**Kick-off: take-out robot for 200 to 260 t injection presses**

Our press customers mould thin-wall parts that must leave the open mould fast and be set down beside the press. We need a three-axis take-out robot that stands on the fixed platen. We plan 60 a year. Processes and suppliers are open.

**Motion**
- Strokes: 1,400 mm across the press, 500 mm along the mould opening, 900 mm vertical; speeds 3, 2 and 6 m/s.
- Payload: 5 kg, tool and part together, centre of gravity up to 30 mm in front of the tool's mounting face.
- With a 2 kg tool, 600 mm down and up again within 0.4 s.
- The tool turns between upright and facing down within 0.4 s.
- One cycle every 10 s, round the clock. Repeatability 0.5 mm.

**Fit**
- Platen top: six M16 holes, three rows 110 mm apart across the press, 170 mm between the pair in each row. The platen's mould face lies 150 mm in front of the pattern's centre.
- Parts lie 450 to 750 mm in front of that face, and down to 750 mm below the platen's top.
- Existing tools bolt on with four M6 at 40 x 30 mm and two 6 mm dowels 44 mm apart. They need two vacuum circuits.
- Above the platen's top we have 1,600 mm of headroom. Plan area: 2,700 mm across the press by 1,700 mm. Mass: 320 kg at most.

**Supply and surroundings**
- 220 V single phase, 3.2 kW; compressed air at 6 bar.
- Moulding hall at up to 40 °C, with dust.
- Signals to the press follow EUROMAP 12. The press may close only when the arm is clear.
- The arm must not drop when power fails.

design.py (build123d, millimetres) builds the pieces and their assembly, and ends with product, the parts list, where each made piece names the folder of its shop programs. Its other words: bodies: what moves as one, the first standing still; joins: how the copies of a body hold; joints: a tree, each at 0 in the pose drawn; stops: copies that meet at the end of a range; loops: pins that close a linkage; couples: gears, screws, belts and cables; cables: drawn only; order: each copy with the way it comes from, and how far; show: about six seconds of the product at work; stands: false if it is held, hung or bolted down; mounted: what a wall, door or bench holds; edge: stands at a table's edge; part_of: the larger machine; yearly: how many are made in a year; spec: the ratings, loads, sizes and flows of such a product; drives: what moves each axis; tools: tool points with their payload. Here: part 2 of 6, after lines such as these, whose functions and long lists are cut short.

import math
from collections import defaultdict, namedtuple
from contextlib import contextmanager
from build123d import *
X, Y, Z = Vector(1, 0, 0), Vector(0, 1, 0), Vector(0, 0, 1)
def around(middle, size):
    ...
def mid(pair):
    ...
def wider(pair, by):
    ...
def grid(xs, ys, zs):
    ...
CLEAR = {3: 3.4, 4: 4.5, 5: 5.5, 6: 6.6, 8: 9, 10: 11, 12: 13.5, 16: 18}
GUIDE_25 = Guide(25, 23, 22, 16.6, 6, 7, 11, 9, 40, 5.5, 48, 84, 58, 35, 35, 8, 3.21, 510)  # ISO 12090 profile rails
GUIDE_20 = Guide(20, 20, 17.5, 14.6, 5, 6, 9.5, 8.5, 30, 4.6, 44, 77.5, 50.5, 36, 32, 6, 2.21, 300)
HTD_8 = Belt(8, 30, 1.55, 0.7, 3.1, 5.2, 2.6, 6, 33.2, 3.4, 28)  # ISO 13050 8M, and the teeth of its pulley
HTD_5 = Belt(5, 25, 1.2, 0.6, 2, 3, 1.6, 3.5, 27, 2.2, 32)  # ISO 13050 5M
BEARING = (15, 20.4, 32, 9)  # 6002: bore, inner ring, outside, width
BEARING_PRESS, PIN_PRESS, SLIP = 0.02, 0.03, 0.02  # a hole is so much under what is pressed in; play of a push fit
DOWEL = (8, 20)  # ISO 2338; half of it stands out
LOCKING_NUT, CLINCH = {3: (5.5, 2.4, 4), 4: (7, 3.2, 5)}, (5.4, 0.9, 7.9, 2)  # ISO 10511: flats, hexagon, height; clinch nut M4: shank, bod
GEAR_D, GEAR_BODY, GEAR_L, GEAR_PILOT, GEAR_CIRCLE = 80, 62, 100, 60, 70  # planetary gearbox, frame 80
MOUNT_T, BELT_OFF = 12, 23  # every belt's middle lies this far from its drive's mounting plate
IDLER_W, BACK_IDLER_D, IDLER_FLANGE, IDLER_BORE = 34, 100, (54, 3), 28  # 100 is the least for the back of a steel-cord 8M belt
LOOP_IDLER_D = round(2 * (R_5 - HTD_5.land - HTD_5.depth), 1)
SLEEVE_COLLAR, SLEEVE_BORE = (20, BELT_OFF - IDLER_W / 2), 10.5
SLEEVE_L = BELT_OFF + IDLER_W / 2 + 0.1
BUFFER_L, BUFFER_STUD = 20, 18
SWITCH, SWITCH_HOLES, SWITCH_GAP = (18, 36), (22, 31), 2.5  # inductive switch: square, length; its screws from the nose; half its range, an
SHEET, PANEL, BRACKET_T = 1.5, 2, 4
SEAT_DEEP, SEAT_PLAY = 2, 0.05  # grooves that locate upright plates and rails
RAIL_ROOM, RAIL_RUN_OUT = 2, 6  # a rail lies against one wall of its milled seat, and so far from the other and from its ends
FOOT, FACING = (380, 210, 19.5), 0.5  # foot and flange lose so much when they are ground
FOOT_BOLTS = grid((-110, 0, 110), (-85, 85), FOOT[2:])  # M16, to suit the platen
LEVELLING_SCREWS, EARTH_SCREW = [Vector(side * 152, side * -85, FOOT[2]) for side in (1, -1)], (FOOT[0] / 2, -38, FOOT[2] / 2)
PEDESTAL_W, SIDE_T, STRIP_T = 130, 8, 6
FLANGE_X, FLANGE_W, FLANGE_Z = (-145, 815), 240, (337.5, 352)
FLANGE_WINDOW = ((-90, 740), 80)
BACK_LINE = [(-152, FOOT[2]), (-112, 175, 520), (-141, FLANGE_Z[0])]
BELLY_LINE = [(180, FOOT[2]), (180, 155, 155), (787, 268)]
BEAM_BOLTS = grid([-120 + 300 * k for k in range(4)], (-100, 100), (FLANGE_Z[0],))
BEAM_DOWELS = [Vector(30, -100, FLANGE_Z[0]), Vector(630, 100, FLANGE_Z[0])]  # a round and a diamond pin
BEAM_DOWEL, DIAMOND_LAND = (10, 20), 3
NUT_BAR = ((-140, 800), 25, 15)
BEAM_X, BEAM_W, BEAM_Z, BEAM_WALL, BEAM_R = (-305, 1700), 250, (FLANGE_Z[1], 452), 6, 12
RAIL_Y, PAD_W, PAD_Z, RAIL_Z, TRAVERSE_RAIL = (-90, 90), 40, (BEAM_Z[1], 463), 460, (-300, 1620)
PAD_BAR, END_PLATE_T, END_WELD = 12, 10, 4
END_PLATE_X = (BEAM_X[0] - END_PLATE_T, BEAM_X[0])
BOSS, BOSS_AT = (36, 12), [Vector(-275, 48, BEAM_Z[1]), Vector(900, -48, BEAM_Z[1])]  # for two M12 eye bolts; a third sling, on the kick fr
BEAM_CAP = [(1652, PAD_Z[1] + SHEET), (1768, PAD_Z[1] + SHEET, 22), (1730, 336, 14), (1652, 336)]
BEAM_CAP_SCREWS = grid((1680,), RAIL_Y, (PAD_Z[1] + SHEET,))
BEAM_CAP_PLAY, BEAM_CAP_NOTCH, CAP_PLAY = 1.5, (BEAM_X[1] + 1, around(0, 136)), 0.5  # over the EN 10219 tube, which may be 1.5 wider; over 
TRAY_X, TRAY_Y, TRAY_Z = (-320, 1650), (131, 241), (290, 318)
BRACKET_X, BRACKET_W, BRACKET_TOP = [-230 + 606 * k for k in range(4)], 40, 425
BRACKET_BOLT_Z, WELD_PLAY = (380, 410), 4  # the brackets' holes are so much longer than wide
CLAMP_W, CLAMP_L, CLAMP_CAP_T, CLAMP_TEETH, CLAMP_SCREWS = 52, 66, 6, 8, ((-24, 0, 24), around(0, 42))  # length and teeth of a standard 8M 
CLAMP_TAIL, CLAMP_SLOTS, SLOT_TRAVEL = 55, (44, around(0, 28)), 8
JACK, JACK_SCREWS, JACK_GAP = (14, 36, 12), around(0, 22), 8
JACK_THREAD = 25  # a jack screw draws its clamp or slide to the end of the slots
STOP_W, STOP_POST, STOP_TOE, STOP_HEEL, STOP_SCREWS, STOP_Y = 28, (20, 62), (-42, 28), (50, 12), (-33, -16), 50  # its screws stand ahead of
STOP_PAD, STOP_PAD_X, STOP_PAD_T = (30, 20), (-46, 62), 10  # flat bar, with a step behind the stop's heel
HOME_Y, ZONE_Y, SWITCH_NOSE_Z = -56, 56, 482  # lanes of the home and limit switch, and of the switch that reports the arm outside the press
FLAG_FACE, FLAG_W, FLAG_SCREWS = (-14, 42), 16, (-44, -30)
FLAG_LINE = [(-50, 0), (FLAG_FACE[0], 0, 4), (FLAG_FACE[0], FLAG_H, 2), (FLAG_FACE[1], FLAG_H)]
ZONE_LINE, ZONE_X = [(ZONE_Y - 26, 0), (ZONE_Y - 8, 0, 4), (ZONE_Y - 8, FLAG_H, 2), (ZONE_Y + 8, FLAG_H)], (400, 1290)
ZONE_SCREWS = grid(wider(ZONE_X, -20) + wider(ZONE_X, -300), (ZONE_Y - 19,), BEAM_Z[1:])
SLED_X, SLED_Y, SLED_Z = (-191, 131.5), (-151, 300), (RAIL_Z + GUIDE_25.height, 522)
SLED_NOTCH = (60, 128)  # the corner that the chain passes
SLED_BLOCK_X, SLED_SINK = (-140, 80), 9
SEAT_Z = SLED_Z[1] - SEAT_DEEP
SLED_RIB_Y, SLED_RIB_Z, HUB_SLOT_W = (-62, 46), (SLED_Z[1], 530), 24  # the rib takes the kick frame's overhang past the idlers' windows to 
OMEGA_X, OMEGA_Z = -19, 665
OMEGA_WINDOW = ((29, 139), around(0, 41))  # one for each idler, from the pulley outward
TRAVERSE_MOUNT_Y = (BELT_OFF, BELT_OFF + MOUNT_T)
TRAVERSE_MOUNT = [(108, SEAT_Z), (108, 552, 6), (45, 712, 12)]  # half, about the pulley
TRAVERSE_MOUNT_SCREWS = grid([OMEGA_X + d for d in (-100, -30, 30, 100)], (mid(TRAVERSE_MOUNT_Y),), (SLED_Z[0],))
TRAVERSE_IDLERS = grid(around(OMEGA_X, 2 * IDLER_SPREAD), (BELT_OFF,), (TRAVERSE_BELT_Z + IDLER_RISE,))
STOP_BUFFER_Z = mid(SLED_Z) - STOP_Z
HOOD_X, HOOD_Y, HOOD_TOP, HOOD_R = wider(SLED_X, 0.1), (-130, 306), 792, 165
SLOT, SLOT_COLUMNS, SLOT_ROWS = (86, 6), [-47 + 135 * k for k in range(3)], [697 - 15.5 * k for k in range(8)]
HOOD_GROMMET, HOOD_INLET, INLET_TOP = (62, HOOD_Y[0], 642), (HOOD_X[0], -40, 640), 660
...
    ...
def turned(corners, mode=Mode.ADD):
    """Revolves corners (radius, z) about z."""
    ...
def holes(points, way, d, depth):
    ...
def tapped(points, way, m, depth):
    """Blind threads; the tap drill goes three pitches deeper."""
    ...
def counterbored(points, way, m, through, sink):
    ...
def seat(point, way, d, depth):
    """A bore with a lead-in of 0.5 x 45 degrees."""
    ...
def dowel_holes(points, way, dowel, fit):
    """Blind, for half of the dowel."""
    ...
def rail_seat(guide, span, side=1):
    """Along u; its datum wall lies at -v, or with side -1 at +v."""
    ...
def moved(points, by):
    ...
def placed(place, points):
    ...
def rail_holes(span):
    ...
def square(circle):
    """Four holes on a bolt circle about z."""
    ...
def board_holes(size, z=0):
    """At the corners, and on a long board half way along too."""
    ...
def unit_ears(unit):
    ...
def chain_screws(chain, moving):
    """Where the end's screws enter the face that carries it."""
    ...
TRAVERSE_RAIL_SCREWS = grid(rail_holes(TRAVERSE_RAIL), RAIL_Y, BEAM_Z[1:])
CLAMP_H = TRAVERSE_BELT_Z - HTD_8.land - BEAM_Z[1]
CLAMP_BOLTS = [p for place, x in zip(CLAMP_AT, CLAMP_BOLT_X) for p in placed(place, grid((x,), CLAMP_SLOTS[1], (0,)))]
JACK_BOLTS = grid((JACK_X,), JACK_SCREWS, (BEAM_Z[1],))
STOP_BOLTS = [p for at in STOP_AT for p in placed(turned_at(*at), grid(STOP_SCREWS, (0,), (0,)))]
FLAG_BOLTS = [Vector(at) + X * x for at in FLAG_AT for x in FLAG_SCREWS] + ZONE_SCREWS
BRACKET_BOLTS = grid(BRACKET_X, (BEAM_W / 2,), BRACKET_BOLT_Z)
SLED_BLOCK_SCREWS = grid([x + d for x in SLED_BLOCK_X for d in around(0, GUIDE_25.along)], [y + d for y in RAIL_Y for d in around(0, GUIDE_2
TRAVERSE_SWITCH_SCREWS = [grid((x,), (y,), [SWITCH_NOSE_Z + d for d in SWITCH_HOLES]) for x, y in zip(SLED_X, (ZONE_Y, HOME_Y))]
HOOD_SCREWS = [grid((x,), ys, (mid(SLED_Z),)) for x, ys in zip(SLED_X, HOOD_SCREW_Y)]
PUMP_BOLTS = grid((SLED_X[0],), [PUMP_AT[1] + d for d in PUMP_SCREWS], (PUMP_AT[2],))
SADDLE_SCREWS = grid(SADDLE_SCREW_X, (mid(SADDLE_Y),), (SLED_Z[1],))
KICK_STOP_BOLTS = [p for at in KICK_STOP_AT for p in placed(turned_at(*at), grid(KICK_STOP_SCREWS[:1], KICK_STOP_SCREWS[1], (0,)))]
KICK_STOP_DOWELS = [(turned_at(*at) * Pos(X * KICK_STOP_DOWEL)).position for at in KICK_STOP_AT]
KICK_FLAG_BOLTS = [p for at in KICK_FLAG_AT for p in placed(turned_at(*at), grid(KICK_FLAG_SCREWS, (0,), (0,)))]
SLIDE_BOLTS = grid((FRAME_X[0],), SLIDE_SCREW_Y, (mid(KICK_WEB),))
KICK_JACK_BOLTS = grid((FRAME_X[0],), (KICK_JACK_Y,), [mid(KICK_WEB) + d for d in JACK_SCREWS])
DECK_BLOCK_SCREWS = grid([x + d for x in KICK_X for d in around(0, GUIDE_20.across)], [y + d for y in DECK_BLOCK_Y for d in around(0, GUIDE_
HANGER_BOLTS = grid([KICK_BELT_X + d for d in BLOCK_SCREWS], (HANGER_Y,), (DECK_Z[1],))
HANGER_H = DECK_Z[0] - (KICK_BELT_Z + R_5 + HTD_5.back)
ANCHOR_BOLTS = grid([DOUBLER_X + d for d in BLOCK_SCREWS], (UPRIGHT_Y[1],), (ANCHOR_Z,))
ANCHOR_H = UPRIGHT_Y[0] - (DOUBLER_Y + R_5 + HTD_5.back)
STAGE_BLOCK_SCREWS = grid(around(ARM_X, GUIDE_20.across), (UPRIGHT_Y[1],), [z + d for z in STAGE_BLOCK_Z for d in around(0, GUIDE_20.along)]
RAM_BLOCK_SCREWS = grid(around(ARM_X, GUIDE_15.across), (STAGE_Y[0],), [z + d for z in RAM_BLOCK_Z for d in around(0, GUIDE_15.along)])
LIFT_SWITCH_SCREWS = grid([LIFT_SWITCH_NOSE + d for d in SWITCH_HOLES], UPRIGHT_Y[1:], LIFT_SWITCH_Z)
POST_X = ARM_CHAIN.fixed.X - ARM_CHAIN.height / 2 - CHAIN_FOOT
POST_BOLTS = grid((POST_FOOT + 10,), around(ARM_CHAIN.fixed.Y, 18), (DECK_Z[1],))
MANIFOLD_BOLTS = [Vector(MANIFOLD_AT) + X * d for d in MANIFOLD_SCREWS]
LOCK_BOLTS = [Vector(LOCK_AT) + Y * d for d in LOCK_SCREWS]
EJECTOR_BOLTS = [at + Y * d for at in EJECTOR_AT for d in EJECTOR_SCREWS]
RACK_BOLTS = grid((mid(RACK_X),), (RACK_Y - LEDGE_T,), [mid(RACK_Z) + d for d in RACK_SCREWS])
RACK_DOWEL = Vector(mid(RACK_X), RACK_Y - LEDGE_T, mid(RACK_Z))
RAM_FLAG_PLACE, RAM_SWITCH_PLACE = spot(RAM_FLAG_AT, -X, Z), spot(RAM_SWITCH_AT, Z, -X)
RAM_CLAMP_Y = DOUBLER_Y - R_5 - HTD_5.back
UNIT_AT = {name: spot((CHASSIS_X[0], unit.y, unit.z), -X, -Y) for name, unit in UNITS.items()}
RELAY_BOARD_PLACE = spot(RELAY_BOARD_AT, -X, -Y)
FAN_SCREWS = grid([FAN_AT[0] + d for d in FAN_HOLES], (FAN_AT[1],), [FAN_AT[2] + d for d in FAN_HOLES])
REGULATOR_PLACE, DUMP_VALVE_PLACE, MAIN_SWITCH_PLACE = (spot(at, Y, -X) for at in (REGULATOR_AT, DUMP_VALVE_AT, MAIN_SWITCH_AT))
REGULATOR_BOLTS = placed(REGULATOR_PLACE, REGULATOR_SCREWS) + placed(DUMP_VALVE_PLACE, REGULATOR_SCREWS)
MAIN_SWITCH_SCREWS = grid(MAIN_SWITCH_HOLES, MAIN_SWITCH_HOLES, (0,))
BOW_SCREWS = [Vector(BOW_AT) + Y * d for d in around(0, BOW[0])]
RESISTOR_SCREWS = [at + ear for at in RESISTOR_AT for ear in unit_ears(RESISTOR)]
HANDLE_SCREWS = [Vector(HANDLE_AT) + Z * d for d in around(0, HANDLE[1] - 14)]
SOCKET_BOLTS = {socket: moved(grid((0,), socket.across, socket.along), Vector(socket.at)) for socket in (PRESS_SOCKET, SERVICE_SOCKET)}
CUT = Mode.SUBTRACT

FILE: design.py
ORIGIN = {  # where the origin of a piece that is drawn in its place lies in the robot
    "Pedestal side": (0, 0, FOOT[2]), "Pedestal back": (BACK_LINE[0][0], 0, FOOT[2]), "Pedestal belly": (BELLY_LINE[0][0], 0, FOOT[2]), "Pedestal flange": (0, 0, FLANGE_Z[0]),
    "Traverse tube": (0, 0, mid(BEAM_Z)), "Beam end plate": (END_PLATE_X[0], 0, mid(BEAM_Z)), "Beam cap": (BEAM_CAP[0][0], 0, PAD_Z[1]), "Traverse tray": (0, mid(TRAY_Y), TRAY_Z[0]),
    "Cabinet hanger": (END_PLATE_X[0], 0, mid(BEAM_Z)), "Cabinet shell": (CABINET_X[1], 0, CABINET_Z[0]), "Cabinet front": (CABINET_X[1], CABINET_Y[0], CABINET_Z[0]),
    "Cabinet back": (CABINET_X[1], CABINET_Y[1], CABINET_Z[0]), "Cabinet door": (DOOR_X[1], DOOR_Y[1], DOOR_Z[0]), "Cabinet lid": (CABINET_X[0], 0, CABINET_Z[0]), "Chassis": (CHASSIS_X[0], 0, CHASSIS_Z[0]),
    "Traverse carriage": (0, 0, SLED_Z[0]), "Traverse mount": (OMEGA_X, BELT_OFF, OMEGA_Z), "Kick mount": (KICK_MOUNT_X[0], KICK_BELT_Y[1], KICK_BELT_Z), "Saddle": (mid(KICK_X), SADDLE_Y[0], SLED_Z[1]),
    "Hood": (0, HOOD_Y[0], HOOD_TOP), "Hood vent side": (HOOD_X[1], 0, SLED_Z[0]), "Hood far side": (HOOD_X[0], 0, SLED_Z[0]),
    "Far kick beam": (KICK_X[0], KICK_Y[1], mid(KICK_Z)), "Near kick beam": (KICK_X[1], KICK_Y[1], mid(KICK_Z)), "Tie plate": (mid(KICK_X), TIE_Y[1], KICK_Z[0]), "Kick cap": (mid(KICK_X), KICK_CAP[0][0], KICK_Z[1]),
    "Tension slide": (FRAME_X[0], KICK_BELT_Y[0], KICK_BELT_Z), "Kick tray": (mid(KICK_TRAY_X), KICK_TRAY_Y[1], KICK_Z[0]),
    "Kick carriage": (ARM_X, UPRIGHT_Y[1], DECK_Z[0]), "Upright": (ARM_X, UPRIGHT_Y[0], DECK_Z[0]), "Cheek": (CHEEK_X[0], UPRIGHT_Y[1], CHEEK_Z[0]), "Lift mount": (LIFT_MOUNT_X[1], *LIFT_PINION),
    "Upright brace": (ARM_X, UPRIGHT_Y[1], DECK_Z[0]), "Tension block": (ARM_X, DOUBLER_Y, STAGE_Z[1]), "Idler slide": (STAGE_X[1], DOUBLER_Y, DOUBLER_Z[1]), "Ram catch": (RAM_X[0], WRIST_Y, CATCH_Z),
    "Motor cover": (MOTOR_COVER_X[1], *LIFT_PINION), "Kick chain arm": (DECK_X[0], KICK_ARM_Y[0], DECK_Z[0]), "Arm chain post": (POST_X, ARM_CHAIN.fixed.Y, DECK_Z[1]),
    "First stage": (ARM_X, mid(STAGE_Y), STAGE_Z[0]), "Arm cover": (COVER_X[1], COVER_Y[0], ARM_Z[0]), "Ram": (ARM_X, WRIST_Y, RAM_Z[0]), "Chain riser": (ARM_X, WRIST_Y, RAM_Z[1]),
    "Ram clamp": (RAM_X[1], RAM_CLAMP_Y, RAM_CLAMP_Z), "Wrist socket": (ARM_X, WRIST_Y, SOCKET_Z[0]), "Wrist fork": (ARM_X, *PIVOT), "Tool plate": (ARM_X, *PIVOT),
    "Coupler block": (COUPLER_X[0], WRIST_Y, mid(COUPLER_Z)),
}


# ---- Pedestal: laser-cut and rolled plate, MIG welded; then straightened, and ground on foot and flange
def make_pedestal_foot():
    with BuildPart() as foot:
        prism("Z", panel(around(0, FOOT[0]), around(0, FOOT[1]), 10), (0, FOOT[2]))
        holes(FOOT_BOLTS, -Z, CLEAR[16], FOOT[2])
        holes(LEVELLING_SCREWS, -Z, 16, FOOT[2])
        tapped([EARTH_SCREW], -X, 6, 14)
    return foot.part


def make_pedestal_side():
    with BuildPart() as side, about(ORIGIN["Pedestal side"]):
        prism("Y", outline(BELLY_LINE + [(BELLY_LINE[-1][0], FLANGE_Z[0])] + BACK_LINE[::-1]), around(0, SIDE_T))
    return side.part


def make_pedestal_back():
    foot, bend, top = (Vector(p[:2]) for p in BACK_LINE)
    ends = [end + (bend - end).normalized() * (STRIP_T * abs(bend.X - end.X) / abs(bend.Y - end.Y)) for end in (top, foot)]  # square ends stand off the plates by their slant
    with BuildPart() as back, about(ORIGIN["Pedestal back"]):
        prism("Y", folded([(ends[0].X, ends[0].Y), BACK_LINE[1], (ends[1].X, ends[1].Y)], STRIP_T), around(0, PEDESTAL_W - 2 * SIDE_T))
    return back.part


def make_pedestal_belly():
    with BuildPart() as belly, about(ORIGIN["Pedestal belly"]):
        prism("Y", folded(BELLY_LINE, STRIP_T), around(0, PEDESTAL_W - 2 * SIDE_T))
    return belly.part


def make_pedestal_flange():
    thickness = FLANGE_Z[1] - FLANGE_Z[0]
    with BuildPart() as flange, about(ORIGIN["Pedestal flange"]):
        prism("Z", panel(FLANGE_X, around(0, FLANGE_W), 8), FLANGE_Z)
        prism("Z", slot(FLANGE_WINDOW[0], around(0, FLANGE_WINDOW[1])), FLANGE_Z, CUT)
        holes(BEAM_BOLTS, Z, CLEAR[12], thickness)
        holes(BEAM_DOWELS, Z, BEAM_DOWEL[0] - PIN_PRESS, thickness)  # ISO 2338 dowels
    return flange.part


# ---- Traverse beam: a tube with pads, bosses and an end plate MIG welded on; then both rail seats are milled in one set-up, and all is drilled
def make_traverse_tube():
    across, below = around(0, BEAM_W), Z * (BEAM_Z[0] - FLANGE_Z[0])
    with BuildPart() as tube, about(ORIGIN["Traverse tube"]):
        prism("X", panel(across, BEAM_Z, BEAM_R), BEAM_X)
        prism("X", panel(wider(across, -BEAM_WALL), wider(BEAM_Z, -BEAM_WALL), BEAM_R - BEAM_WALL), BEAM_X, CUT)
        holes(TRAVERSE_RAIL_SCREWS + CLAMP_BOLTS, -Z, 6, BEAM_WALL)
        holes(moved(STOP_BOLTS, -Z * STOP_PAD_T), -Z, 8, BEAM_WALL)
        holes(BOSS_AT, -Z, 12, BEAM_WALL)
        holes([(p.X, p.Y, BEAM_Z[1]) for p in BEAM_CAP_SCREWS] + JACK_BOLTS, -Z, 5, BEAM_WALL)
        holes(FLAG_BOLTS, -Z, 4, BEAM_WALL)
        holes(BRACKET_BOLTS, -Y, 6, BEAM_WALL)
        holes(moved(BEAM_BOLTS, below), Z, CLEAR[12], BEAM_WALL)
        holes(moved(BEAM_DOWELS, below), Z, BEAM_DOWEL[0] + SLIP, BEAM_WALL)
    return tube.part


def pad_seat():
    return rail_seat(GUIDE_25, (BEAM_X[0], TRAVERSE_RAIL[1]))


def make_rail_pad():
    height = PAD_Z[1] - PAD_Z[0]
    with BuildPart() as pad:
        block(BEAM_X, around(0, PAD_W), (0, height))
        prism("Z", pad_seat(), (RAIL_Z - PAD_Z[0], height), CUT)  # seat of a size 25 rail
        holes(grid(rail_holes(TRAVERSE_RAIL), (0,), (0,)), Z, 6, height)
        holes([(BEAM_CAP_SCREWS[0].X, 0, 0)], Z, 5, height)
    return pad.part


def stop_seat():
    return panel((STOP_PAD_X[0] - 8, STOP_HEEL[0]), around(0, STOP_PAD[0] + 16), 6.5)


def make_stop_pad():  # its step takes the blow, so that the stop's screws are not sheared
    with BuildPart() as pad:
        block(STOP_PAD_X, around(0, STOP_PAD[0]), (0, STOP_PAD[1]))
        prism("Z", stop_seat(), (STOP_PAD_T, STOP_PAD[1]), CUT)
        holes(grid(STOP_SCREWS, (0,), (0,)), Z, 8, STOP_PAD_T)
    return pad.part


def make_lifting_boss():
    with BuildPart() as boss:
        Cylinder(BOSS[0] / 2, BOSS[1], align=BASE)
        holes([(0, 0, 0)], Z, 12, BOSS[1])  # for a DIN 580 eye bolt
    return boss.part


def make_beam_end_plate():  # lies on the tube's sawn end, and leaves a ledge for the fillet weld
    with BuildPart() as plate, about(ORIGIN["Beam end plate"]):
        prism("X", panel(wider(around(0, BEAM_W), -END_WELD), wider(BEAM_Z, -END_WELD), BEAM_R - END_WELD), END_PLATE_X)
        holes(HANG_BOLTS, X, 8, 3 * END_PLATE_T)
    return plate.part


def make_nut_bar():
    span, width, height = NUT_BAR
    with BuildPart() as bar:
        block(span, around(0, width), (0, height))
        holes(grid({p.X for p in BEAM_BOLTS}, (0,), (0,)), Z, 12, height)
    return bar.part


def make_beam_cap():
    with BuildPart() as cap, about(ORIGIN["Beam cap"]):
        prism("Y", folded(BEAM_CAP[::-1], SHEET), wider(around(0, BEAM_W), BEAM_CAP_PLAY))
        prism("Z", panel((BEAM_CAP[0][0] - 10, BEAM_CAP_NOTCH[0]), BEAM_CAP_NOTCH[1], 4), around(PAD_Z[1], 4 * SHEET), CUT)  # stop and belt clamp
        holes(BEAM_CAP_SCREWS, -Z, CLEAR[5], SHEET)
    return cap.part


def make_beam_cap_side():
    with BuildPart() as side, about(ORIGIN["Beam cap"]):
        prism("Y", outline(BEAM_CAP), around(0, SHEET))
    return side.part


def channel(across, up):
    return folded([(across[0], up[1]), (across[0], up[0], 2 * PANEL), (across[1], up[0], 2 * PANEL), (across[1], up[1])], PANEL)


def make_traverse_tray():
    with BuildPart() as tray, about(ORIGIN["Traverse tray"]):
        prism("X", channel(TRAY_Y, TRAY_Z), TRAY_X)
        holes(chain_screws(TRAVERSE_CHAIN, False), -Z, CLEAR[4], PANEL)
    return tray.part


def make_tray_bracket():
    back, low = BEAM_W / 2, TRAY_Z[0] - BRACKET_T
    with BuildPart() as bracket, about((0, back, low)):
        prism("X", folded([(back, BRACKET_TOP), (back, low, 2 * BRACKET_T), (TRAY_Y[1] - 6, low)], BRACKET_T), around(0, BRACKET_W))
        for z in BRACKET_BOLT_Z:
            prism("Y", slot(around(0, CLEAR[6] + WELD_PLAY), around(z, CLEAR[6])), (back, back + BRACKET_T), CUT)
    return bracket.part


# ---- Belt clamps: the belt runs along x
def tooth_grooves(belt, count, top):
    for k in range(count):
        prism("Z", slot(around((k - (count - 1) / 2) * belt.pitch, belt.groove), around(0, belt.groove_l)), (top - belt.groove_deep, top), CUT)


def make_traverse_clamp():
    with BuildPart() as clamp:
        prism("Z", panel((-CLAMP_L / 2, CLAMP_TAIL), around(0, CLAMP_W), 2), (0, CLAMP_H))
        tooth_grooves(HTD_8, CLAMP_TEETH, CLAMP_H)
        tapped(grid(*CLAMP_SCREWS, (CLAMP_H,)), -Z, 5, 14)
        for y in CLAMP_SLOTS[1]:
            prism("Z", slot(around(CLAMP_SLOTS[0], CLEAR[6] + SLOT_TRAVEL), around(y, CLEAR[6])), (0, CLAMP_H), CUT)
        tapped([(CLAMP_TAIL, 0, JACK[2] / 2)], -X, 6, JACK_THREAD)
    return clamp.part


def make_clamp_cap():
    with BuildPart() as cap:
        prism("Z", panel(around(0, CLAMP_L), around(0, CLAMP_W), 2), (0, CLAMP_CAP_T))
        holes(grid(*CLAMP_SCREWS, (0,)), Z, CLEAR[5], CLAMP_CAP_T)
    return cap.part


def make_belt_grip():
    with BuildPart() as grip:
        prism("Z", panel(around(0, GRIP[0] - 1), around(0, GRIP[1]), 2), (-GRIP[2], 0))
        tooth_grooves(HTD_5, GRIP_TEETH, 0)
        holes(grid(*GRIP_SCREWS, (0,)), -Z, CLEAR[4], GRIP[2])
    return grip.part


def belt_block(height):
    """Stands between a belt's back, at z = 0, and the carriage."""
    with BuildPart() as stand:
        block(around(0, GRIP[0]), around(0, GRIP[1]), (0, height))
        tapped(grid(*GRIP_SCREWS, (0,)), Z, 4, 10)
        tapped(grid((0,), BLOCK_SCREWS, (height,)), -Z, 6, 16)
    return stand.part


def make_belt_hanger():
    return belt_block(HANGER_H)


def make_belt_anchor():
    return belt_block(ANCHOR_H)


def make_jack_block():
    with BuildPart() as jack:
        block(around(0, JACK[0]), around(0, JACK[1]), (0, JACK[2]))
        holes(grid((0,), JACK_SCREWS, (0,)), Z, CLEAR[5], JACK[2])
        holes([(JACK[0] / 2, 0, JACK[2] / 2)], -X, CLEAR[6], JACK[0])
    return jack.part


# ---- Stops: the buffer stands on the face x = 0 and points to -x
def make_traverse_stop():
    with BuildPart() as stop:
        prism("Y", outline([(STOP_TOE[0], 0), (STOP_HEEL[0], 0), (*STOP_HEEL, 2), (*STOP_POST, 4), (0, STOP_POST[1], 2), (0, STOP_TOE[1], 5.5), (*STOP_TOE, 2)]), around(0, STOP_W))
        holes(grid(STOP_SCREWS, (0,), (0,)), Z, CLEAR[8], STOP_TOE[1])
        tapped([(0, 0, STOP_BUFFER_Z)], X, 6, BUFFER_STUD + 2)
    return stop.part


def make_kick_stop():
    with BuildPart() as stop:
        prism("Y", outline([(0, 0), (KICK_STOP_HEEL[0], 0), (*KICK_STOP_HEEL, 2), (*KICK_STOP, 4), (0, KICK_STOP[1], 2)]), around(0, KICK_W))
        holes(grid(KICK_STOP_SCREWS[:1], KICK_STOP_SCREWS[1], (0,)), Z, CLEAR[8], KICK_STOP[1])
        dowel_holes([(KICK_STOP_DOWEL, 0, 0)], Z, DOWEL, SLIP)
        tapped([(0, 0, KICK_BUFFER_Z)], X, 6, BUFFER_STUD + 2)
        for side in (1, -1):  # the two stops face each other, and both carry a switch on the far side
            tapped(grid((KICK_SWITCH_AT,), (side * KICK_W / 2,), [KICK_SWITCH_NOSE - KICK_Z[1] - d for d in SWITCH_HOLES]), Y * -side, 3, 9)
    return stop.part


def make_switch_flag():
    with BuildPart() as flag:
        prism("Y", folded(FLAG_LINE, PANEL), around(0, FLAG_W))
        holes(grid(FLAG_SCREWS, (0,), (0,)), Z, CLEAR[4], PANEL)
    return flag.part


def make_zone_cam():  # lies beside the press: without its signal, as with a broken lead, the arm may go down only into the open mould
    with BuildPart() as cam:
        prism("X", folded(ZONE_LINE, PANEL), ZONE_X)
        holes(moved(ZONE_SCREWS, -Z * BEAM_Z[1]), Z, CLEAR[4], PANEL)
    return cam.part


def make_kick_flag():
    with BuildPart() as flag:
        prism("Z", panel(KICK_FLAG, around(0, FLAG_W), 2), (0, PANEL))
        holes(grid(KICK_FLAG_SCREWS, (0,), (0,)), Z, CLEAR[4], PANEL)
    return flag.part


def make_lift_dog():
    with BuildPart() as dog:
        Cylinder(DOG[0] / 2, DOG[1], align=BASE)
        tapped([(0, 0, 0)], Z, 6, 13)
    return dog.part


# ---- Cabinet: folded and MIG welded
def vent_slots(axis, columns, rows, length, span):
    with Locations(*[(0, u, v) if axis == "X" else (u, 0, v) for u in columns for v in rows]):
        prism(axis, slot(around(0, length), around(0, SLOT[1])), span, CUT)


def make_cabinet_hanger():
    span = (CABINET_X[1], END_PLATE_X[0])
    with BuildPart() as hanger, about(ORIGIN["Cabinet hanger"]):
        prism("X", panel(around(0, HANG_PLATE[0]), (HANG_PLATE[1], BEAM_Z[1]), 5), span)
        holes(HANG_BOLTS, X, CLEAR[8], 2 * END_PLATE_T)
        holes(HANG_LOWER, X, 8, 2 * END_PLATE_T)
    return hanger.part


def make_cabinet_rib():  # stiffens the wall that the cabinet hangs by
    with BuildPart() as rib, about((0, 0, RIB_Z[0])):
        block((-RIB[1], 0), around(0, RIB[0]), RIB_Z)
        holes(grid((0,), (0,), {p.Z for p in HANG_BOLTS + HANG_LOWER}), -X, CLEAR[8], RIB[1])
    return rib.part


def make_cabinet_shell():
    (left, right), (low, high), r, wall = CABINET_X, CABINET_Z, 2 * PANEL, (CABINET_X[1] - PANEL, CABINET_X[1])
    with BuildPart() as shell, about(ORIGIN["Cabinet shell"]):
        prism("Y", folded([(left, low + CABINET_LIP), (left, low, r), (right, low, r), (right, high, r), (left, high, r), (left, high - CABINET_LIP)], PANEL), wider(CABINET_Y, -PANEL))
        holes(HANG_BOLTS + HANG_LOWER, X, CLEAR[8], PANEL)
        holes(CHASSIS_POSTS, -X, POST_D, PANEL)
        holes(LID_SCREWS, X, CLINCH[0], 2 * PANEL)
        holes(RESISTOR_SCREWS, -Z, CLEAR[4], PANEL)
        for _, thread, y, z in GLANDS:
            holes([(right, y, z)], -X, thread + 0.5, PANEL)
        for socket in (PRESS_SOCKET, SERVICE_SOCKET):
            prism("X", panel(*map(around, socket.at[1:], socket.cut_out), 1), wall, CUT)
        holes(SOCKET_BOLTS[PRESS_SOCKET], -X, CLEAR[4], PANEL)
        prism("X", slot(around(SERVICE_SOCKET.at[1], CLEAR[3]), wider([p.Z for p in SOCKET_BOLTS[SERVICE_SOCKET]], CLEAR[3] / 2)), wall, CUT)
        prism("X", slot(around(CABINET_OUTLET[1], OUTLET[0]), around(CABINET_OUTLET[2], OUTLET[1])), wall, CUT)
    return shell.part


def make_cabinet_front():
    span = (CABINET_Y[0], CABINET_Y[0] + PANEL)
    with BuildPart() as front, about(ORIGIN["Cabinet front"]):
        prism("Y", panel(CABINET_X, CABINET_Z, 2 * PANEL), span)
        prism("Y", panel(wider(DOOR_X, -DOOR_LAP), wider(DOOR_Z, -DOOR_LAP), 10), span, CUT)
    return front.part


def make_cabinet_back():
    span = (CABINET_Y[1] - PANEL, CABINET_Y[1])
    with BuildPart() as back, about(ORIGIN["Cabinet back"]):
        prism("Y", panel(CABINET_X, CABINET_Z, 2 * PANEL), span)
        vent_slots("Y", FAN_AT[:1], [FAN_AT[2] + d for d in FAN_SLOTS], SLOT[0], span)
        holes(FAN_SCREWS, Y, CLEAR[4], PANEL)
        holes(REGULATOR_BOLTS + placed(MAIN_SWITCH_PLACE, MAIN_SWITCH_SCREWS), -Y, CLEAR[4], PANEL)
        holes([STOP_BUTTON_AT, MAIN_SWITCH_AT], -Y, 22.5, PANEL)  # IEC 60947-5-1 cut-out
    return back.part


def make_cabinet_door():
    with BuildPart() as door, about(ORIGIN["Cabinet door"]):
        prism("Y", panel(DOOR_X, DOOR_Z, 4), DOOR_Y)
        prism("Y", panel(around(HANDLE_AT[0], HANDLE[0] - 5), around(HANDLE_AT[2], HANDLE[1] - 27), 3), DOOR_Y, CUT)
        holes(HANDLE_SCREWS, Y, CLEAR[3], PANEL)
        holes([DOOR_STUD], Y, 4, PANEL)
    return door.part


def make_cabinet_lid():  # hangs by keyholes on its upper screws until it is lifted off by its handle
    span = (CABINET_X[0] - PANEL, CABINET_X[0])
    with BuildPart() as lid, about(ORIGIN["Cabinet lid"]):
        prism("X", panel(CABINET_Y, wider(CABINET_Z, -4), 4), span)
        vent_slots("X", (-220, -110, 0), [215 + 12 * k for k in range(8)], SLOT[0], span)
        holes(LID_SCREWS, X, CLEAR[4], PANEL)
        for screw in LID_SCREWS[1::2]:
            block(span, around(screw.Y, CLEAR[4]), (screw.Z - KEYHOLE[1], screw.Z), CUT)
            holes([screw - Z * KEYHOLE[1]], X, KEYHOLE[0], PANEL)
        holes(BOW_SCREWS, X, CLEAR[5], PANEL)
        holes([LID_STUD], X, 4, PANEL)
    return lid.part


def make_chassis():
    with BuildPart() as chassis, about(ORIGIN["Chassis"]):
        prism("X", panel(CHASSIS_Y, CHASSIS_Z, 4), CHASSIS_X)
        holes(CHASSIS_POSTS, -X, CLEAR[5], CABINET_X[1] - CHASSIS_X[0])
        holes([p for name, unit in UNITS.items() for p in placed(UNIT_AT[name], unit_ears(unit))], X, 4, BRACKET_T)
        holes([EARTH_STUD], X, CLEAR[5], BRACKET_T)
        holes(placed(RELAY_BOARD_PLACE, board_holes(RELAY_BOARD)), X, 3, BRACKET_T)
    return chassis.part


def bare_board(size):
    with BuildPart() as board:
        block(around(0, size[0]), around(0, size[1]), (0, BOARD_T))
        holes(board_holes(size), Z, 3.2, BOARD_T)
    return board.part


def make_relay_board():  # dry contacts for the press, EUROMAP 12
    return bare_board(RELAY_BOARD)


def make_sensor_board():  # joins switches, valves and beacon to one multicore
    return bare_board(IO_BOARD)


# ---- Traverse carriage
def gearbox_seat(point, way, depth):
    """Pilot and screw holes of a frame 80 gearbox, from the face that it sits on."""
    seat(point, way, GEAR_PILOT, depth)
    holes(placed(spot(point, way, Z), square(GEAR_CIRCLE)), way, CLEAR[6], depth)


def beam_seat(x):
    return panel(around(x, KICK_W + 0.3), (SLED_Y[0] - 10, KICK_Y[1] + 4), 4)


def carriage_seats():  # of the two kick beams and the two drive mounts
    mounts = [panel(around(OMEGA_X, 2 * TRAVERSE_MOUNT[0][0] + 9), wider(TRAVERSE_MOUNT_Y, SEAT_PLAY), 4), panel(wider(KICK_MOUNT_X, SEAT_PLAY), around(KICK_BELT_Y[1], KICK_MOUNT[0] + 9), 4)]
    return [beam_seat(x) for x in KICK_X] + mounts


def hub_slots():  # through the rib, for each idler's sleeve, screw and key
    return [panel(around(idler.X, HUB_SLOT_W), wider(SLED_RIB_Y, 10), 7) for idler in TRAVERSE_IDLERS]


def make_traverse_carriage():
    (left, right), (front, back), top = SLED_X, SLED_Y, SLED_RIB_Z[1]
    thickness = top - SLED_Z[0]
    with BuildPart() as plate, about(ORIGIN["Traverse carriage"]):
        prism("Z", outline([(left, front, 3), (right, front, 3), (right, SLED_NOTCH[1], 3), (*SLED_NOTCH, 10), (SLED_NOTCH[0], back, 6), (left, back, 3)]), SLED_Z)
        block(SLED_X, SLED_RIB_Y, SLED_RIB_Z)
        for side in (1, -1):
            prism("Z", panel(sorted(OMEGA_X + side * d for d in OMEGA_WINDOW[0]), OMEGA_WINDOW[1], 7), (SLED_Z[0], top), CUT)
        for seat in carriage_seats():
            prism("Z", seat, (SEAT_Z, top), CUT)
        for room in hub_slots():
            prism("Z", room, SLED_RIB_Z, CUT)
        counterbored(SLED_BLOCK_SCREWS, -Z, 6, thickness, SLED_SINK)
        holes(TRAVERSE_MOUNT_SCREWS + KICK_MOUNT_SCREWS, Z, CLEAR[6], thickness)
        holes(grid(KICK_X, KICK_BOLT_Y, SLED_Z[:1]), Z, 10, thickness)
        holes(SADDLE_SCREWS, -Z, 8, thickness)
        tapped(chain_screws(TRAVERSE_CHAIN, True), -Z, 4, 10)
        tapped(moved(board_holes(IO_BOARD), Vector(IO_BOARD_AT)), -Z, 3, 8)
        for screws, way in zip(TRAVERSE_SWITCH_SCREWS, (X, -X)):
            tapped(screws, way, 3, 9)
        tapped(HOOD_SCREWS[0] + PUMP_BOLTS, X, 4, 12)
        tapped(HOOD_SCREWS[1], -X, 4, 12)
    return plate.part


def make_traverse_mount():
    half = TRAVERSE_MOUNT
    with BuildPart() as mount, about(ORIGIN["Traverse mount"]):
        prism("Y", outline([(OMEGA_X + c[0], *c[1:]) for c in half] + [(OMEGA_X - c[0], *c[1:]) for c in half[::-1]]), TRAVERSE_MOUNT_Y)
        gearbox_seat((OMEGA_X, TRAVERSE_MOUNT_Y[1], OMEGA_Z), -Y, MOUNT_T)
        holes(TRAVERSE_IDLERS, Y, 10, MOUNT_T)
        tapped(moved(TRAVERSE_MOUNT_SCREWS, Z * (SEAT_Z - SLED_Z[0])), Z, 6, 17)
    return mount.part


def make_kick_mount():
    (front, back), top = around(KICK_BELT_Y[1], KICK_MOUNT[0]), KICK_MOUNT[1]
    with BuildPart() as mount, about(ORIGIN["Kick mount"]):
        prism("X", outline([(front, SEAT_Z), (back, SEAT_Z), (back, top, 16), (front, top, 16)]), KICK_MOUNT_X)
        gearbox_seat((KICK_MOUNT_X[1], KICK_BELT_Y[1], KICK_BELT_Z), -X, MOUNT_T)
        tapped(moved(KICK_MOUNT_SCREWS, Z * (SEAT_Z - SLED_Z[0])), Z, 6, 17)
    return mount.part

def make_saddle():
    with BuildPart() as saddle, about(ORIGIN["Saddle"]):
        prism("Y", panel(wider(FRAME_X, SADDLE_LEG), (SLED_Z[1], SADDLE_TOP), 2), SADDLE_Y)
        for x in KICK_X:
            prism("Y", panel(around(x, KICK_W + 0.3), (SLED_Z[0], KICK_Z[1] + 2), 4), SADDLE_Y, CUT)
        holes(SADDLE_SCREWS, Z, CLEAR[8], SADDLE_TOP - SLED_Z[1])
    return saddle.part


def hood_line(front_edge):
    return [(HOOD_Y[1], SLED_Z[0]), (HOOD_Y[1], HOOD_TOP, HOOD_R), (HOOD_Y[0], HOOD_TOP, 2 * SHEET), (HOOD_Y[0], front_edge)]


def make_hood():
    front, low = around(HOOD_Y[0], 2 * SHEET + 1), (SLED_Z[0], KICK_Z[1] + 2)
    with BuildPart() as hood, about(ORIGIN["Hood"]):
        prism("X", folded(hood_line(SLED_Z[1] + 1), SHEET), HOOD_X)
        block((HOOD_X[0], KICK_X[0] + KICK_W / 2 + 1), front, low, CUT)  # far beam and kick belt
        block((KICK_X[1] - KICK_W / 2 - 1, HOOD_X[1]), front, low, CUT)
        holes([HOOD_GROMMET], Y, GROMMET_D, SHEET)
        holes([BEACON_AT], -Z, BEACON_LEAD, SHEET)
        holes(moved(BEACON_SCREWS, Vector(BEACON_AT)), -Z, CLEAR[3], SHEET)
    return hood.part


def make_hood_vent_side():
    span, low = (HOOD_X[1], HOOD_X[1] + SHEET), SLED_Z[0] - 10
    with BuildPart() as side, about(ORIGIN["Hood vent side"]):
        prism("X", outline(hood_line(SLED_Z[0])), span)
        vent_slots("X", SLOT_COLUMNS, SLOT_ROWS, SLOT[0], span)
        prism("X", panel((HOME_Y - 13, STOP_Y + 16), (low, SLED_Z[1] + 14), 3), span, CUT)  # switch and buffer
        prism("X", panel(around(mid(TRAY_Y), TRAVERSE_CHAIN.width + 8), (low, SLED_Z[1] + TRAVERSE_CHAIN.height + 6), 3), span, CUT)
        holes(HOOD_SCREWS[1], X, CLEAR[4], 2 * SHEET)
    return side.part


def make_hood_far_side():  # its openings run out at the lower edge, so that the hood lifts off over the cables
    span, low = (HOOD_X[0] - SHEET, HOOD_X[0]), SLED_Z[0] - INLET_W
    with BuildPart() as side, about(ORIGIN["Hood far side"]):
        prism("X", outline(hood_line(SLED_Z[0])), span)
        vent_slots("X", SLOT_COLUMNS[1:], SLOT_ROWS[:4], SLOT[0], span)
        prism("X", slot(around(HOOD_INLET[1], INLET_W), (low, INLET_TOP)), span, CUT)  # cables and buffer
        prism("X", panel(around(PUMP_AT[1], PUMP_BASE[0] + 4), (low, SLED_Z[1] + 2), 3), span, CUT)
        prism("X", panel((ZONE_Y - 12, ZONE_Y + 16), (low, SLED_Z[1] + 15), 3), span, CUT)  # zone switch
        holes(HOOD_SCREWS[0], -X, CLEAR[4], 2 * SHEET)
    return side.part


# ---- Idlers, each on two 6002 bearings; z runs out from the plate that carries them
def idler(rim):
    """rim: the outside from the near end to the far one. The outer rings are pressed in against a shoulder."""
    bore, (near, far) = (BEARING[2] - BEARING_PRESS) / 2, around(0, IDLER_W)
    inside = [(bore + 0.5, far), (bore, far - 0.5), (bore, far - BEARING[3]), (IDLER_BORE / 2, far - BEARING[3])]
    with BuildPart() as wheel:
        turned(rim + inside + [(r, -z) for r, z in inside[::-1]])
    return wheel.part


def make_back_idler():
    r, end = BACK_IDLER_D / 2, IDLER_W / 2
    return idler([(r - 0.5, -end), (r, 0.5 - end), (r, end - 0.5), (r - 0.5, end)])


def make_flanged_idler():
    r, end, flange, inner = LOOP_IDLER_D / 2, IDLER_W / 2, IDLER_FLANGE[0] / 2, IDLER_W / 2 - IDLER_FLANGE[1]
    half = [(r, inner), (flange, inner), (flange, end - 0.5), (flange - 0.5, end)]
    return idler([(u, -z) for u, z in half[::-1]] + half)


def make_idler_sleeve():
    r, bore, collar = (BEARING[0] - SLIP) / 2, SLEEVE_BORE / 2, SLEEVE_COLLAR[0] / 2
    with BuildPart() as sleeve:
        turned([(bore, 0), (collar, 0), (collar, SLEEVE_COLLAR[1]), (r, SLEEVE_COLLAR[1]), (r, SLEEVE_L - 0.5), (r - 0.5, SLEEVE_L), (bore, SLEEVE_L)])
    return sleeve.part


# ---- Kick frame: two lengths of one extrusion, whose underside and rail seat are milled
def kick_seat(x):
    return Pos(x, 0) * Rot(Z=90) * rail_seat(GUIDE_20, KICK_RAIL, -1)


def kick_beam(x):
    across = around(x, KICK_W)
    prism("Y", panel(across, KICK_Z, 2), KICK_Y)
    for room in ((KICK_Z[0] + KICK_WALL, KICK_WEB[0]), (KICK_WEB[1], KICK_Z[1] - KICK_TOP)):
        prism("Y", panel(wider(across, -KICK_WALL), room, 0.8), KICK_Y, CUT)
    prism("Z", kick_seat(x), (KICK_RAIL_Z, KICK_Z[1]), CUT)  # seat of a size 20 rail
    holes(grid((x,), rail_holes(KICK_RAIL), KICK_Z[1:]), -Z, 5, KICK_TOP)
    holes(grid((x,), KICK_BOLT_Y, KICK_Z[1:]), -Z, CLEAR[10], KICK_Z[1] - KICK_Z[0])
    tapped([(p.X, KICK_Y[0], p.Z) for p in TIE_SCREWS if abs(p.X - x) < KICK_W], Y, 6, 17)


def make_near_kick_beam():
    with BuildPart() as beam, about(ORIGIN["Near kick beam"]):
        kick_beam(KICK_X[1])
        holes([SLING_AT], -Z, 8, KICK_TOP)  # for a DIN 580 eye bolt
    return beam.part


def make_far_kick_beam():
    with BuildPart() as beam, about(ORIGIN["Far kick beam"]):
        kick_beam(KICK_X[0])
        holes(KICK_STOP_BOLTS, -Z, CLEAR[8], KICK_TOP)
        holes([(p.X, p.Y, KICK_WEB[1]) for p in KICK_STOP_BOLTS], -Z, 8, KICK_WEB[1] - KICK_WEB[0])
        dowel_holes(KICK_STOP_DOWELS, -Z, DOWEL, -PIN_PRESS)
        holes(grid(TRAY_ARM_BOLTS, TRAY_ARM_Y, KICK_Z[:1]), Z, 5, KICK_WALL)
        holes(KICK_JACK_BOLTS, X, 5, KICK_WALL)
        tapped(SLIDE_BOLTS, X, 6, 15)
    return beam.part


def make_pressure_plate():  # leads the bolts' pull into a beam's side walls
    length, thickness = PRESSURE_PLATE
    with BuildPart() as plate:
        block(around(0, KICK_W), around(0, length), (0, thickness))
        holes(grid((0,), [y - mid(KICK_BOLT_Y) for y in KICK_BOLT_Y], (0,)), Z, CLEAR[10], thickness)
    return plate.part


def make_tie_plate():
    with BuildPart() as plate, about(ORIGIN["Tie plate"]):
        prism("Y", panel(FRAME_X, KICK_Z, 2), TIE_Y)
        holes(TIE_SCREWS, Y, CLEAR[6], TIE_Y[1] - TIE_Y[0])
        tapped(moved(KICK_CAP_SCREWS, -Z * SHEET), -Z, 5, 12)
    return plate.part


def make_kick_cap():
    with BuildPart() as cap, about(ORIGIN["Kick cap"]):
        prism("X", folded(KICK_CAP[::-1], SHEET), wider(FRAME_X, CAP_PLAY))
        holes(KICK_CAP_SCREWS, -Z, CLEAR[5], SHEET)
    return cap.part


def make_kick_cap_side():
    with BuildPart() as side, about((0, *ORIGIN["Kick cap"][1:])):
        prism("X", outline(KICK_CAP), around(0, SHEET))
    return side.part


def make_tension_slide():
    with BuildPart() as slide, about(ORIGIN["Tension slide"]):
        prism("X", panel(SLIDE_Y, around(mid((KICK_BELT_Z, mid(KICK_WEB))), SLIDE_H), 3), KICK_MOUNT_X)
        for bolt in SLIDE_BOLTS:
            prism("X", slot(around(bolt.Y, CLEAR[6] + SLOT_TRAVEL), around(bolt.Z, CLEAR[6])), KICK_MOUNT_X, CUT)
        holes([ORIGIN["Tension slide"]], -X, 10, MOUNT_T)
        tapped([(mid(KICK_MOUNT_X), SLIDE_Y[0], mid(KICK_WEB))], Y, 6, JACK_THREAD)
    return slide.part


def make_kick_tray():
    with BuildPart() as tray, about(ORIGIN["Kick tray"]):
        prism("Y", channel(KICK_TRAY_X, (KICK_Z[0], KICK_TRAY_TOP)), KICK_TRAY_Y)
        holes(chain_screws(KICK_CHAIN, False), -Z, CLEAR[4], PANEL)
    return tray.part


def make_tray_arm():
    with BuildPart() as arm, about((KICK_X[0], 0, 0)):
        prism("Z", panel((KICK_TRAY_X[0] + 6, KICK_X[0] + KICK_W / 2), around(0, TRAY_ARM_W), 3), (-BRACKET_T, 0))
        for x in TRAY_ARM_BOLTS:
            prism("Z", slot(around(x, CLEAR[5]), around(0, CLEAR[5] + WELD_PLAY)), (-BRACKET_T, 0), CUT)
    return arm.part


# ---- Kick carriage
def lift_seat():
    return panel(wider(LIFT_MOUNT_X, SEAT_PLAY), wider(LIFT_MOUNT_Y, 4.5), 4)


def make_kick_carriage():
    (left, right), (front, back), root, thickness = DECK_X, DECK_Y, UPRIGHT_Y[1], DECK_Z[1] - DECK_Z[0]
    with BuildPart() as deck, about(ORIGIN["Kick carriage"]):
        prism("Z", outline([(left, front, 2), (DECK_FORK[0], front, 3), (DECK_FORK[0], root, 5), (DECK_FORK[1], root, 5), (DECK_FORK[1], front, 3), (right, front, 3), (right, back, 3), (left, back, 3)]), DECK_Z)
        prism("Z", lift_seat(), (LIFT_MOUNT_Z[0], DECK_Z[1]), CUT)
        counterbored(DECK_BLOCK_SCREWS, -Z, 5, thickness, BLOCK_SINK)
        counterbored(BRACE_TOP_SCREWS, -Z, 8, thickness, BRACE_SINK)
        holes([LEAD_HOLE], -Z, 7, thickness)
        holes(LIFT_MOUNT_SCREWS, Z, LIFT_MOUNT_HOLE, thickness)
        holes(CHEEK_FOOT_SCREWS, Z, CLEAR[6], thickness)
        holes(HANGER_BOLTS, -Z, CLEAR[6], thickness)
        holes(POST_BOLTS + [SHUT_OFF_AT], -Z, 5, thickness)
        holes(LOCK_BOLTS, -Z, 6, thickness)
        holes(MANIFOLD_BOLTS + EJECTOR_BOLTS + KICK_FLAG_BOLTS, -Z, 4, thickness)
        holes(placed(RAM_SWITCH_PLACE, grid(SWITCH_HOLES, (0,), (0,))), -Z, 3, thickness)
        tapped(moved(UPRIGHT_SCREWS, Y * (root - UPRIGHT_Y[0])), Y, 6, 16)
        dowel_holes(UPRIGHT_DOWELS, Y, DOWEL, -PIN_PRESS)
        tapped(moved(KICK_ARM_SCREWS, X * BRACKET_T), X, 5, 11)
    return deck.part


def make_upright():
    (left, right), (low, high), (shoulder, neck), thickness = UPRIGHT_X, UPRIGHT_Z, UPRIGHT_SHOULDER, UPRIGHT_Y[1] - UPRIGHT_Y[0]
    with BuildPart() as upright, about(ORIGIN["Upright"]):
        prism("Y", outline([(left, low), (shoulder, low), (right, CHEEK_Z[0]), (right, CHEEK_Z[1]), (shoulder, CHEEK_Z[1], 10), (UPRIGHT_NECK, neck, 10), (UPRIGHT_NECK, high), (left, high)]), UPRIGHT_Y)
        counterbored(STAGE_BLOCK_SCREWS, -Y, 5, thickness, BLOCK_SINK)
        holes(UPRIGHT_SCREWS, Y, CLEAR[6], thickness)
        holes(UPRIGHT_DOWELS[:1], -Y, DOWEL[0] + SLIP, thickness)
        prism("Y", slot(around(UPRIGHT_DOWELS[1].X, DOWEL[0] + 2), around(UPRIGHT_DOWELS[1].Z, DOWEL[0] + SLIP)), UPRIGHT_Y, CUT)  # the second dowel only sets the plumb
        holes(BRACE_SCREWS, Y, CLEAR[8], thickness)
        holes(ANCHOR_BOLTS, -Y, CLEAR[6], thickness)
        tapped([(right, p.Y, p.Z) for p in CHEEK_SCREWS], -X, 6, 15)
        tapped([(LIFT_BUFFER_X, mid(UPRIGHT_Y), low)], Z, 6, BUFFER_STUD + 2)
        tapped([(LIFT_BUFFER_X, mid(UPRIGHT_Y), high)], -Z, 6, BUFFER_STUD + 2)
        tapped(LIFT_SWITCH_SCREWS, -Y, 3, 9)
    return upright.part


def make_upright_brace():
    with BuildPart() as brace, about(ORIGIN["Upright brace"]):
        prism("X", outline(BRACE), BRACE_X)
        tapped(moved(BRACE_SCREWS, Y * (UPRIGHT_Y[1] - UPRIGHT_Y[0])), Y, 8, 22)
        tapped(moved(BRACE_TOP_SCREWS, Z * (DECK_Z[0] - DECK_Z[1])), -Z, 8, 20)
    return brace.part


def make_cheek():
    with BuildPart() as cheek, about(ORIGIN["Cheek"]):
        prism("X", outline(CHEEK), CHEEK_X)
        holes([(CHEEK_X[0], UPRIGHT_Y[1], DECK_Z[1])], X, 10, CHEEK_X[1] - CHEEK_X[0])  # relief for the carriage's edge
        holes(CHEEK_SCREWS, -X, CLEAR[6], CHEEK_X[1] - CHEEK_X[0])
        tapped(moved(CHEEK_FOOT_SCREWS, Z * (DECK_Z[1] - DECK_Z[0])), Z, 6, 16)
    return cheek.part


def make_lift_mount():
    (front, back), (low, high), thickness = LIFT_MOUNT_Y, LIFT_MOUNT_Z, LIFT_MOUNT_X[1] - LIFT_MOUNT_X[0]
    x, heights = MOTOR_COVER_SCREWS
    with BuildPart() as mount, about(ORIGIN["Lift mount"]):
        prism("X", outline([(front, low), (back, low), (back, high, 20), (front, high, 10)]), LIFT_MOUNT_X)
        holes([(LIFT_MOUNT_X[0], *LIFT_PINION)], X, GEAR_D + 4, thickness - MOUNT_T)
        gearbox_seat((LIFT_MOUNT_X[1] - MOUNT_T, *LIFT_PINION), X, MOUNT_T)
        tapped(moved(LIFT_MOUNT_SCREWS, Z * (low - DECK_Z[0])), Z, 6, 18)
        tapped(grid((x,), (front,), heights), Y, 4, 10)
        tapped(grid((x,), (back,), heights), -Y, 4, 10)
    return mount.part


def make_motor_cover():
    (front, back), (low, high) = wider(LIFT_MOUNT_Y, SHEET), MOTOR_COVER_Z
    with BuildPart() as cover, about(ORIGIN["Motor cover"]):
        prism("X", folded([(back, low), (back, high, MOTOR_COVER_R), (front, high, MOTOR_COVER_R), (front, low)], SHEET), MOTOR_COVER_X)
        holes(grid(MOTOR_COVER_SCREWS[:1], (front,), MOTOR_COVER_SCREWS[1]), Y, CLEAR[4], back - front)
    return cover.part


def make_lock_block():  # holds the pin that locks the raised ram
    width, length, height = LOCK_BLOCK
    with BuildPart() as lock:
        block(around(0, width), around(0, length), (0, height))
        holes(grid((0,), LOCK_SCREWS, (0,)), Z, CLEAR[6], height)
        holes([(-width / 2, 0, height / 2)], X, LOCK_BORES[0], width)
    return lock.part


def make_kick_chain_arm():
    t = BRACKET_T
    with BuildPart() as arm, about(ORIGIN["Kick chain arm"]):
        prism("Y", folded([(DECK_X[0], DECK_Z[0]), (DECK_X[0], KICK_ARM_TOP, 2 * t), (KICK_TRAY_X[0], KICK_ARM_TOP)], t), KICK_ARM_Y)
        holes(KICK_ARM_SCREWS, X, CLEAR[5], t)
        holes(chain_screws(KICK_CHAIN, True), -Z, 4, t)
    return arm.part


def make_arm_chain_post():
    t = BRACKET_T
    with BuildPart() as post, about(ORIGIN["Arm chain post"]):
        prism("Y", folded([(POST_FOOT, DECK_Z[1]), (POST_X, DECK_Z[1], 2 * t), (POST_X, POST_TOP)], t), around(ARM_CHAIN.fixed.Y, POST_W))
        holes(POST_BOLTS, Z, CLEAR[5], t)
        holes(chain_screws(ARM_CHAIN, False), -X, 4, t)
    return post.part


# ---- Telescopic arm: two extrusions, milled where rails, blocks and rack lie
def arm_seat(guide, span):
    return Pos(ARM_X, 0) * Rot(Z=90) * rail_seat(guide, span, -1)


def rack_seat():
    return panel((RACK_X[0] - RAIL_ROOM, RACK_X[1]), wider(STAGE_Z, RAIL_RUN_OUT), RAIL_RUN_OUT - 0.5)


def make_first_stage():
    side, front, back = STAGE_WALLS
    with BuildPart() as stage, about(ORIGIN["First stage"]):
        prism("Z", panel(STAGE_X, STAGE_Y, 2), STAGE_Z)
        block((RACK_X[0], STAGE_X[0]), (RACK_Y - LEDGE_T, RACK_Y + LEDGE_SHOULDER), STAGE_Z)
        for room in ((STAGE_Y[0] + front, STAGE_WEB[0]), (STAGE_WEB[1], STAGE_Y[1] - back)):
            prism("Z", panel(wider(STAGE_X, -side), room, 0.5), STAGE_Z, CUT)
        prism("Y", arm_seat(GUIDE_20, STAGE_Z), (STAGE_RAIL_Y, STAGE_Y[1]), CUT)  # seat of a size 20 rail
        holes(grid((ARM_X,), STAGE_Y[1:], rail_holes(STAGE_RAIL)), -Y, 5, back)
        prism("Y", rack_seat(), (RACK_Y, STAGE_Y[1]), CUT)  # seat of a 20 x 20 rack
        holes(RACK_BOLTS, Y, CLEAR[6], LEDGE_T)
        dowel_holes([RACK_DOWEL], Y, DOWEL, -PIN_PRESS)
        holes(RAM_BLOCK_SCREWS, Y, CLEAR[4], front)
        holes(moved(RAM_BLOCK_SCREWS, Y * (STAGE_Y[1] - STAGE_Y[0])), -Y, 7.5, STAGE_Y[1] - STAGE_WEB[0])  # the way in for those screws
        for z, way in zip(STAGE_Z, (Z, -Z)):
            tapped(grid(END_SCREW_X, (mid(STAGE_WEB),), (z,)), way, 6, 18)
    return stage.part


def make_end_block():  # z = 0 lies on the end plate
    with BuildPart() as end, about((ARM_X, DOUBLER_Y, 0)):
        block(STAGE_X, END_BLOCK_Y, (0, END_BLOCK_H))
        holes(grid(END_SCREW_X, (mid(STAGE_WEB),), (0,)), Z, CLEAR[6], END_BLOCK_H)
        holes([(STAGE_X[0], DOUBLER_Y, DOUBLER_Z[0] - ARM_Z[0] - END_T)], X, 10, STAGE_X[1] - STAGE_X[0])
    return end.part


def take_up_room():
    return panel((TAKE_UP_Y[0] - 8, TAKE_UP_Y[1]), wider((STAGE_Z[1], ARM_Z[1] - END_T), 8), 6.5)


def take_up_slot():
    first, last = TAKE_UP_LOCKS
    return slot(around(first.Y, CLEAR[6]), wider((first.Z + TAKE_UP[0], last.Z + TAKE_UP[1]), CLEAR[6] / 2))


def make_tension_block():  # guides the upper idler's slide, which a screw draws up and two more lock
    with BuildPart() as head, about(ORIGIN["Tension block"]):
        block(STAGE_X, END_BLOCK_Y, (STAGE_Z[1], STAGE_Z[1] + TENSION_BLOCK_H))
        prism("X", take_up_room(), TAKE_UP_X, CUT)
        prism("X", take_up_slot(), STAGE_X, CUT)
        holes(grid(END_SCREW_X, (mid(STAGE_WEB),), STAGE_Z[1:]), Z, CLEAR[6], TENSION_BLOCK_H)
    return head.part


def make_idler_slide():
    with BuildPart() as slide, about(ORIGIN["Idler slide"]):
        block(TAKE_UP_X, TAKE_UP_Y, TAKE_UP_Z)
        holes([ORIGIN["Idler slide"]], -X, 10, TAKE_UP_X[1] - TAKE_UP_X[0])
        holes(TAKE_UP_LOCKS, X, 6, STAGE_X[1] - STAGE_X[0])
        tapped([(*DRAW_SCREW_AT, TAKE_UP_Z[1])], -Z, 6, 25)
    return slide.part


def make_end_plate():
    with BuildPart() as plate, about((ARM_X, DOUBLER_Y, 0)):
        prism("Z", outline(END_PLATE), (0, END_T))
        holes(grid(END_SCREW_X, (mid(STAGE_WEB),), (0,)) + [(*DRAW_SCREW_AT, 0), (*DOG_AT, 0)], Z, CLEAR[6], END_T)
        holes([(*RAM_BUFFER_AT, 0)], Z, 6, END_T)
        tapped(grid((COVER_X[1] - SHEET,), COVER_SCREW_Y, (END_T / 2,)), -X, 4, 9)
        tapped([(COVER_SCREW_X, COVER_Y[0] + SHEET, END_T / 2)], Y, 4, 9)
    return plate.part
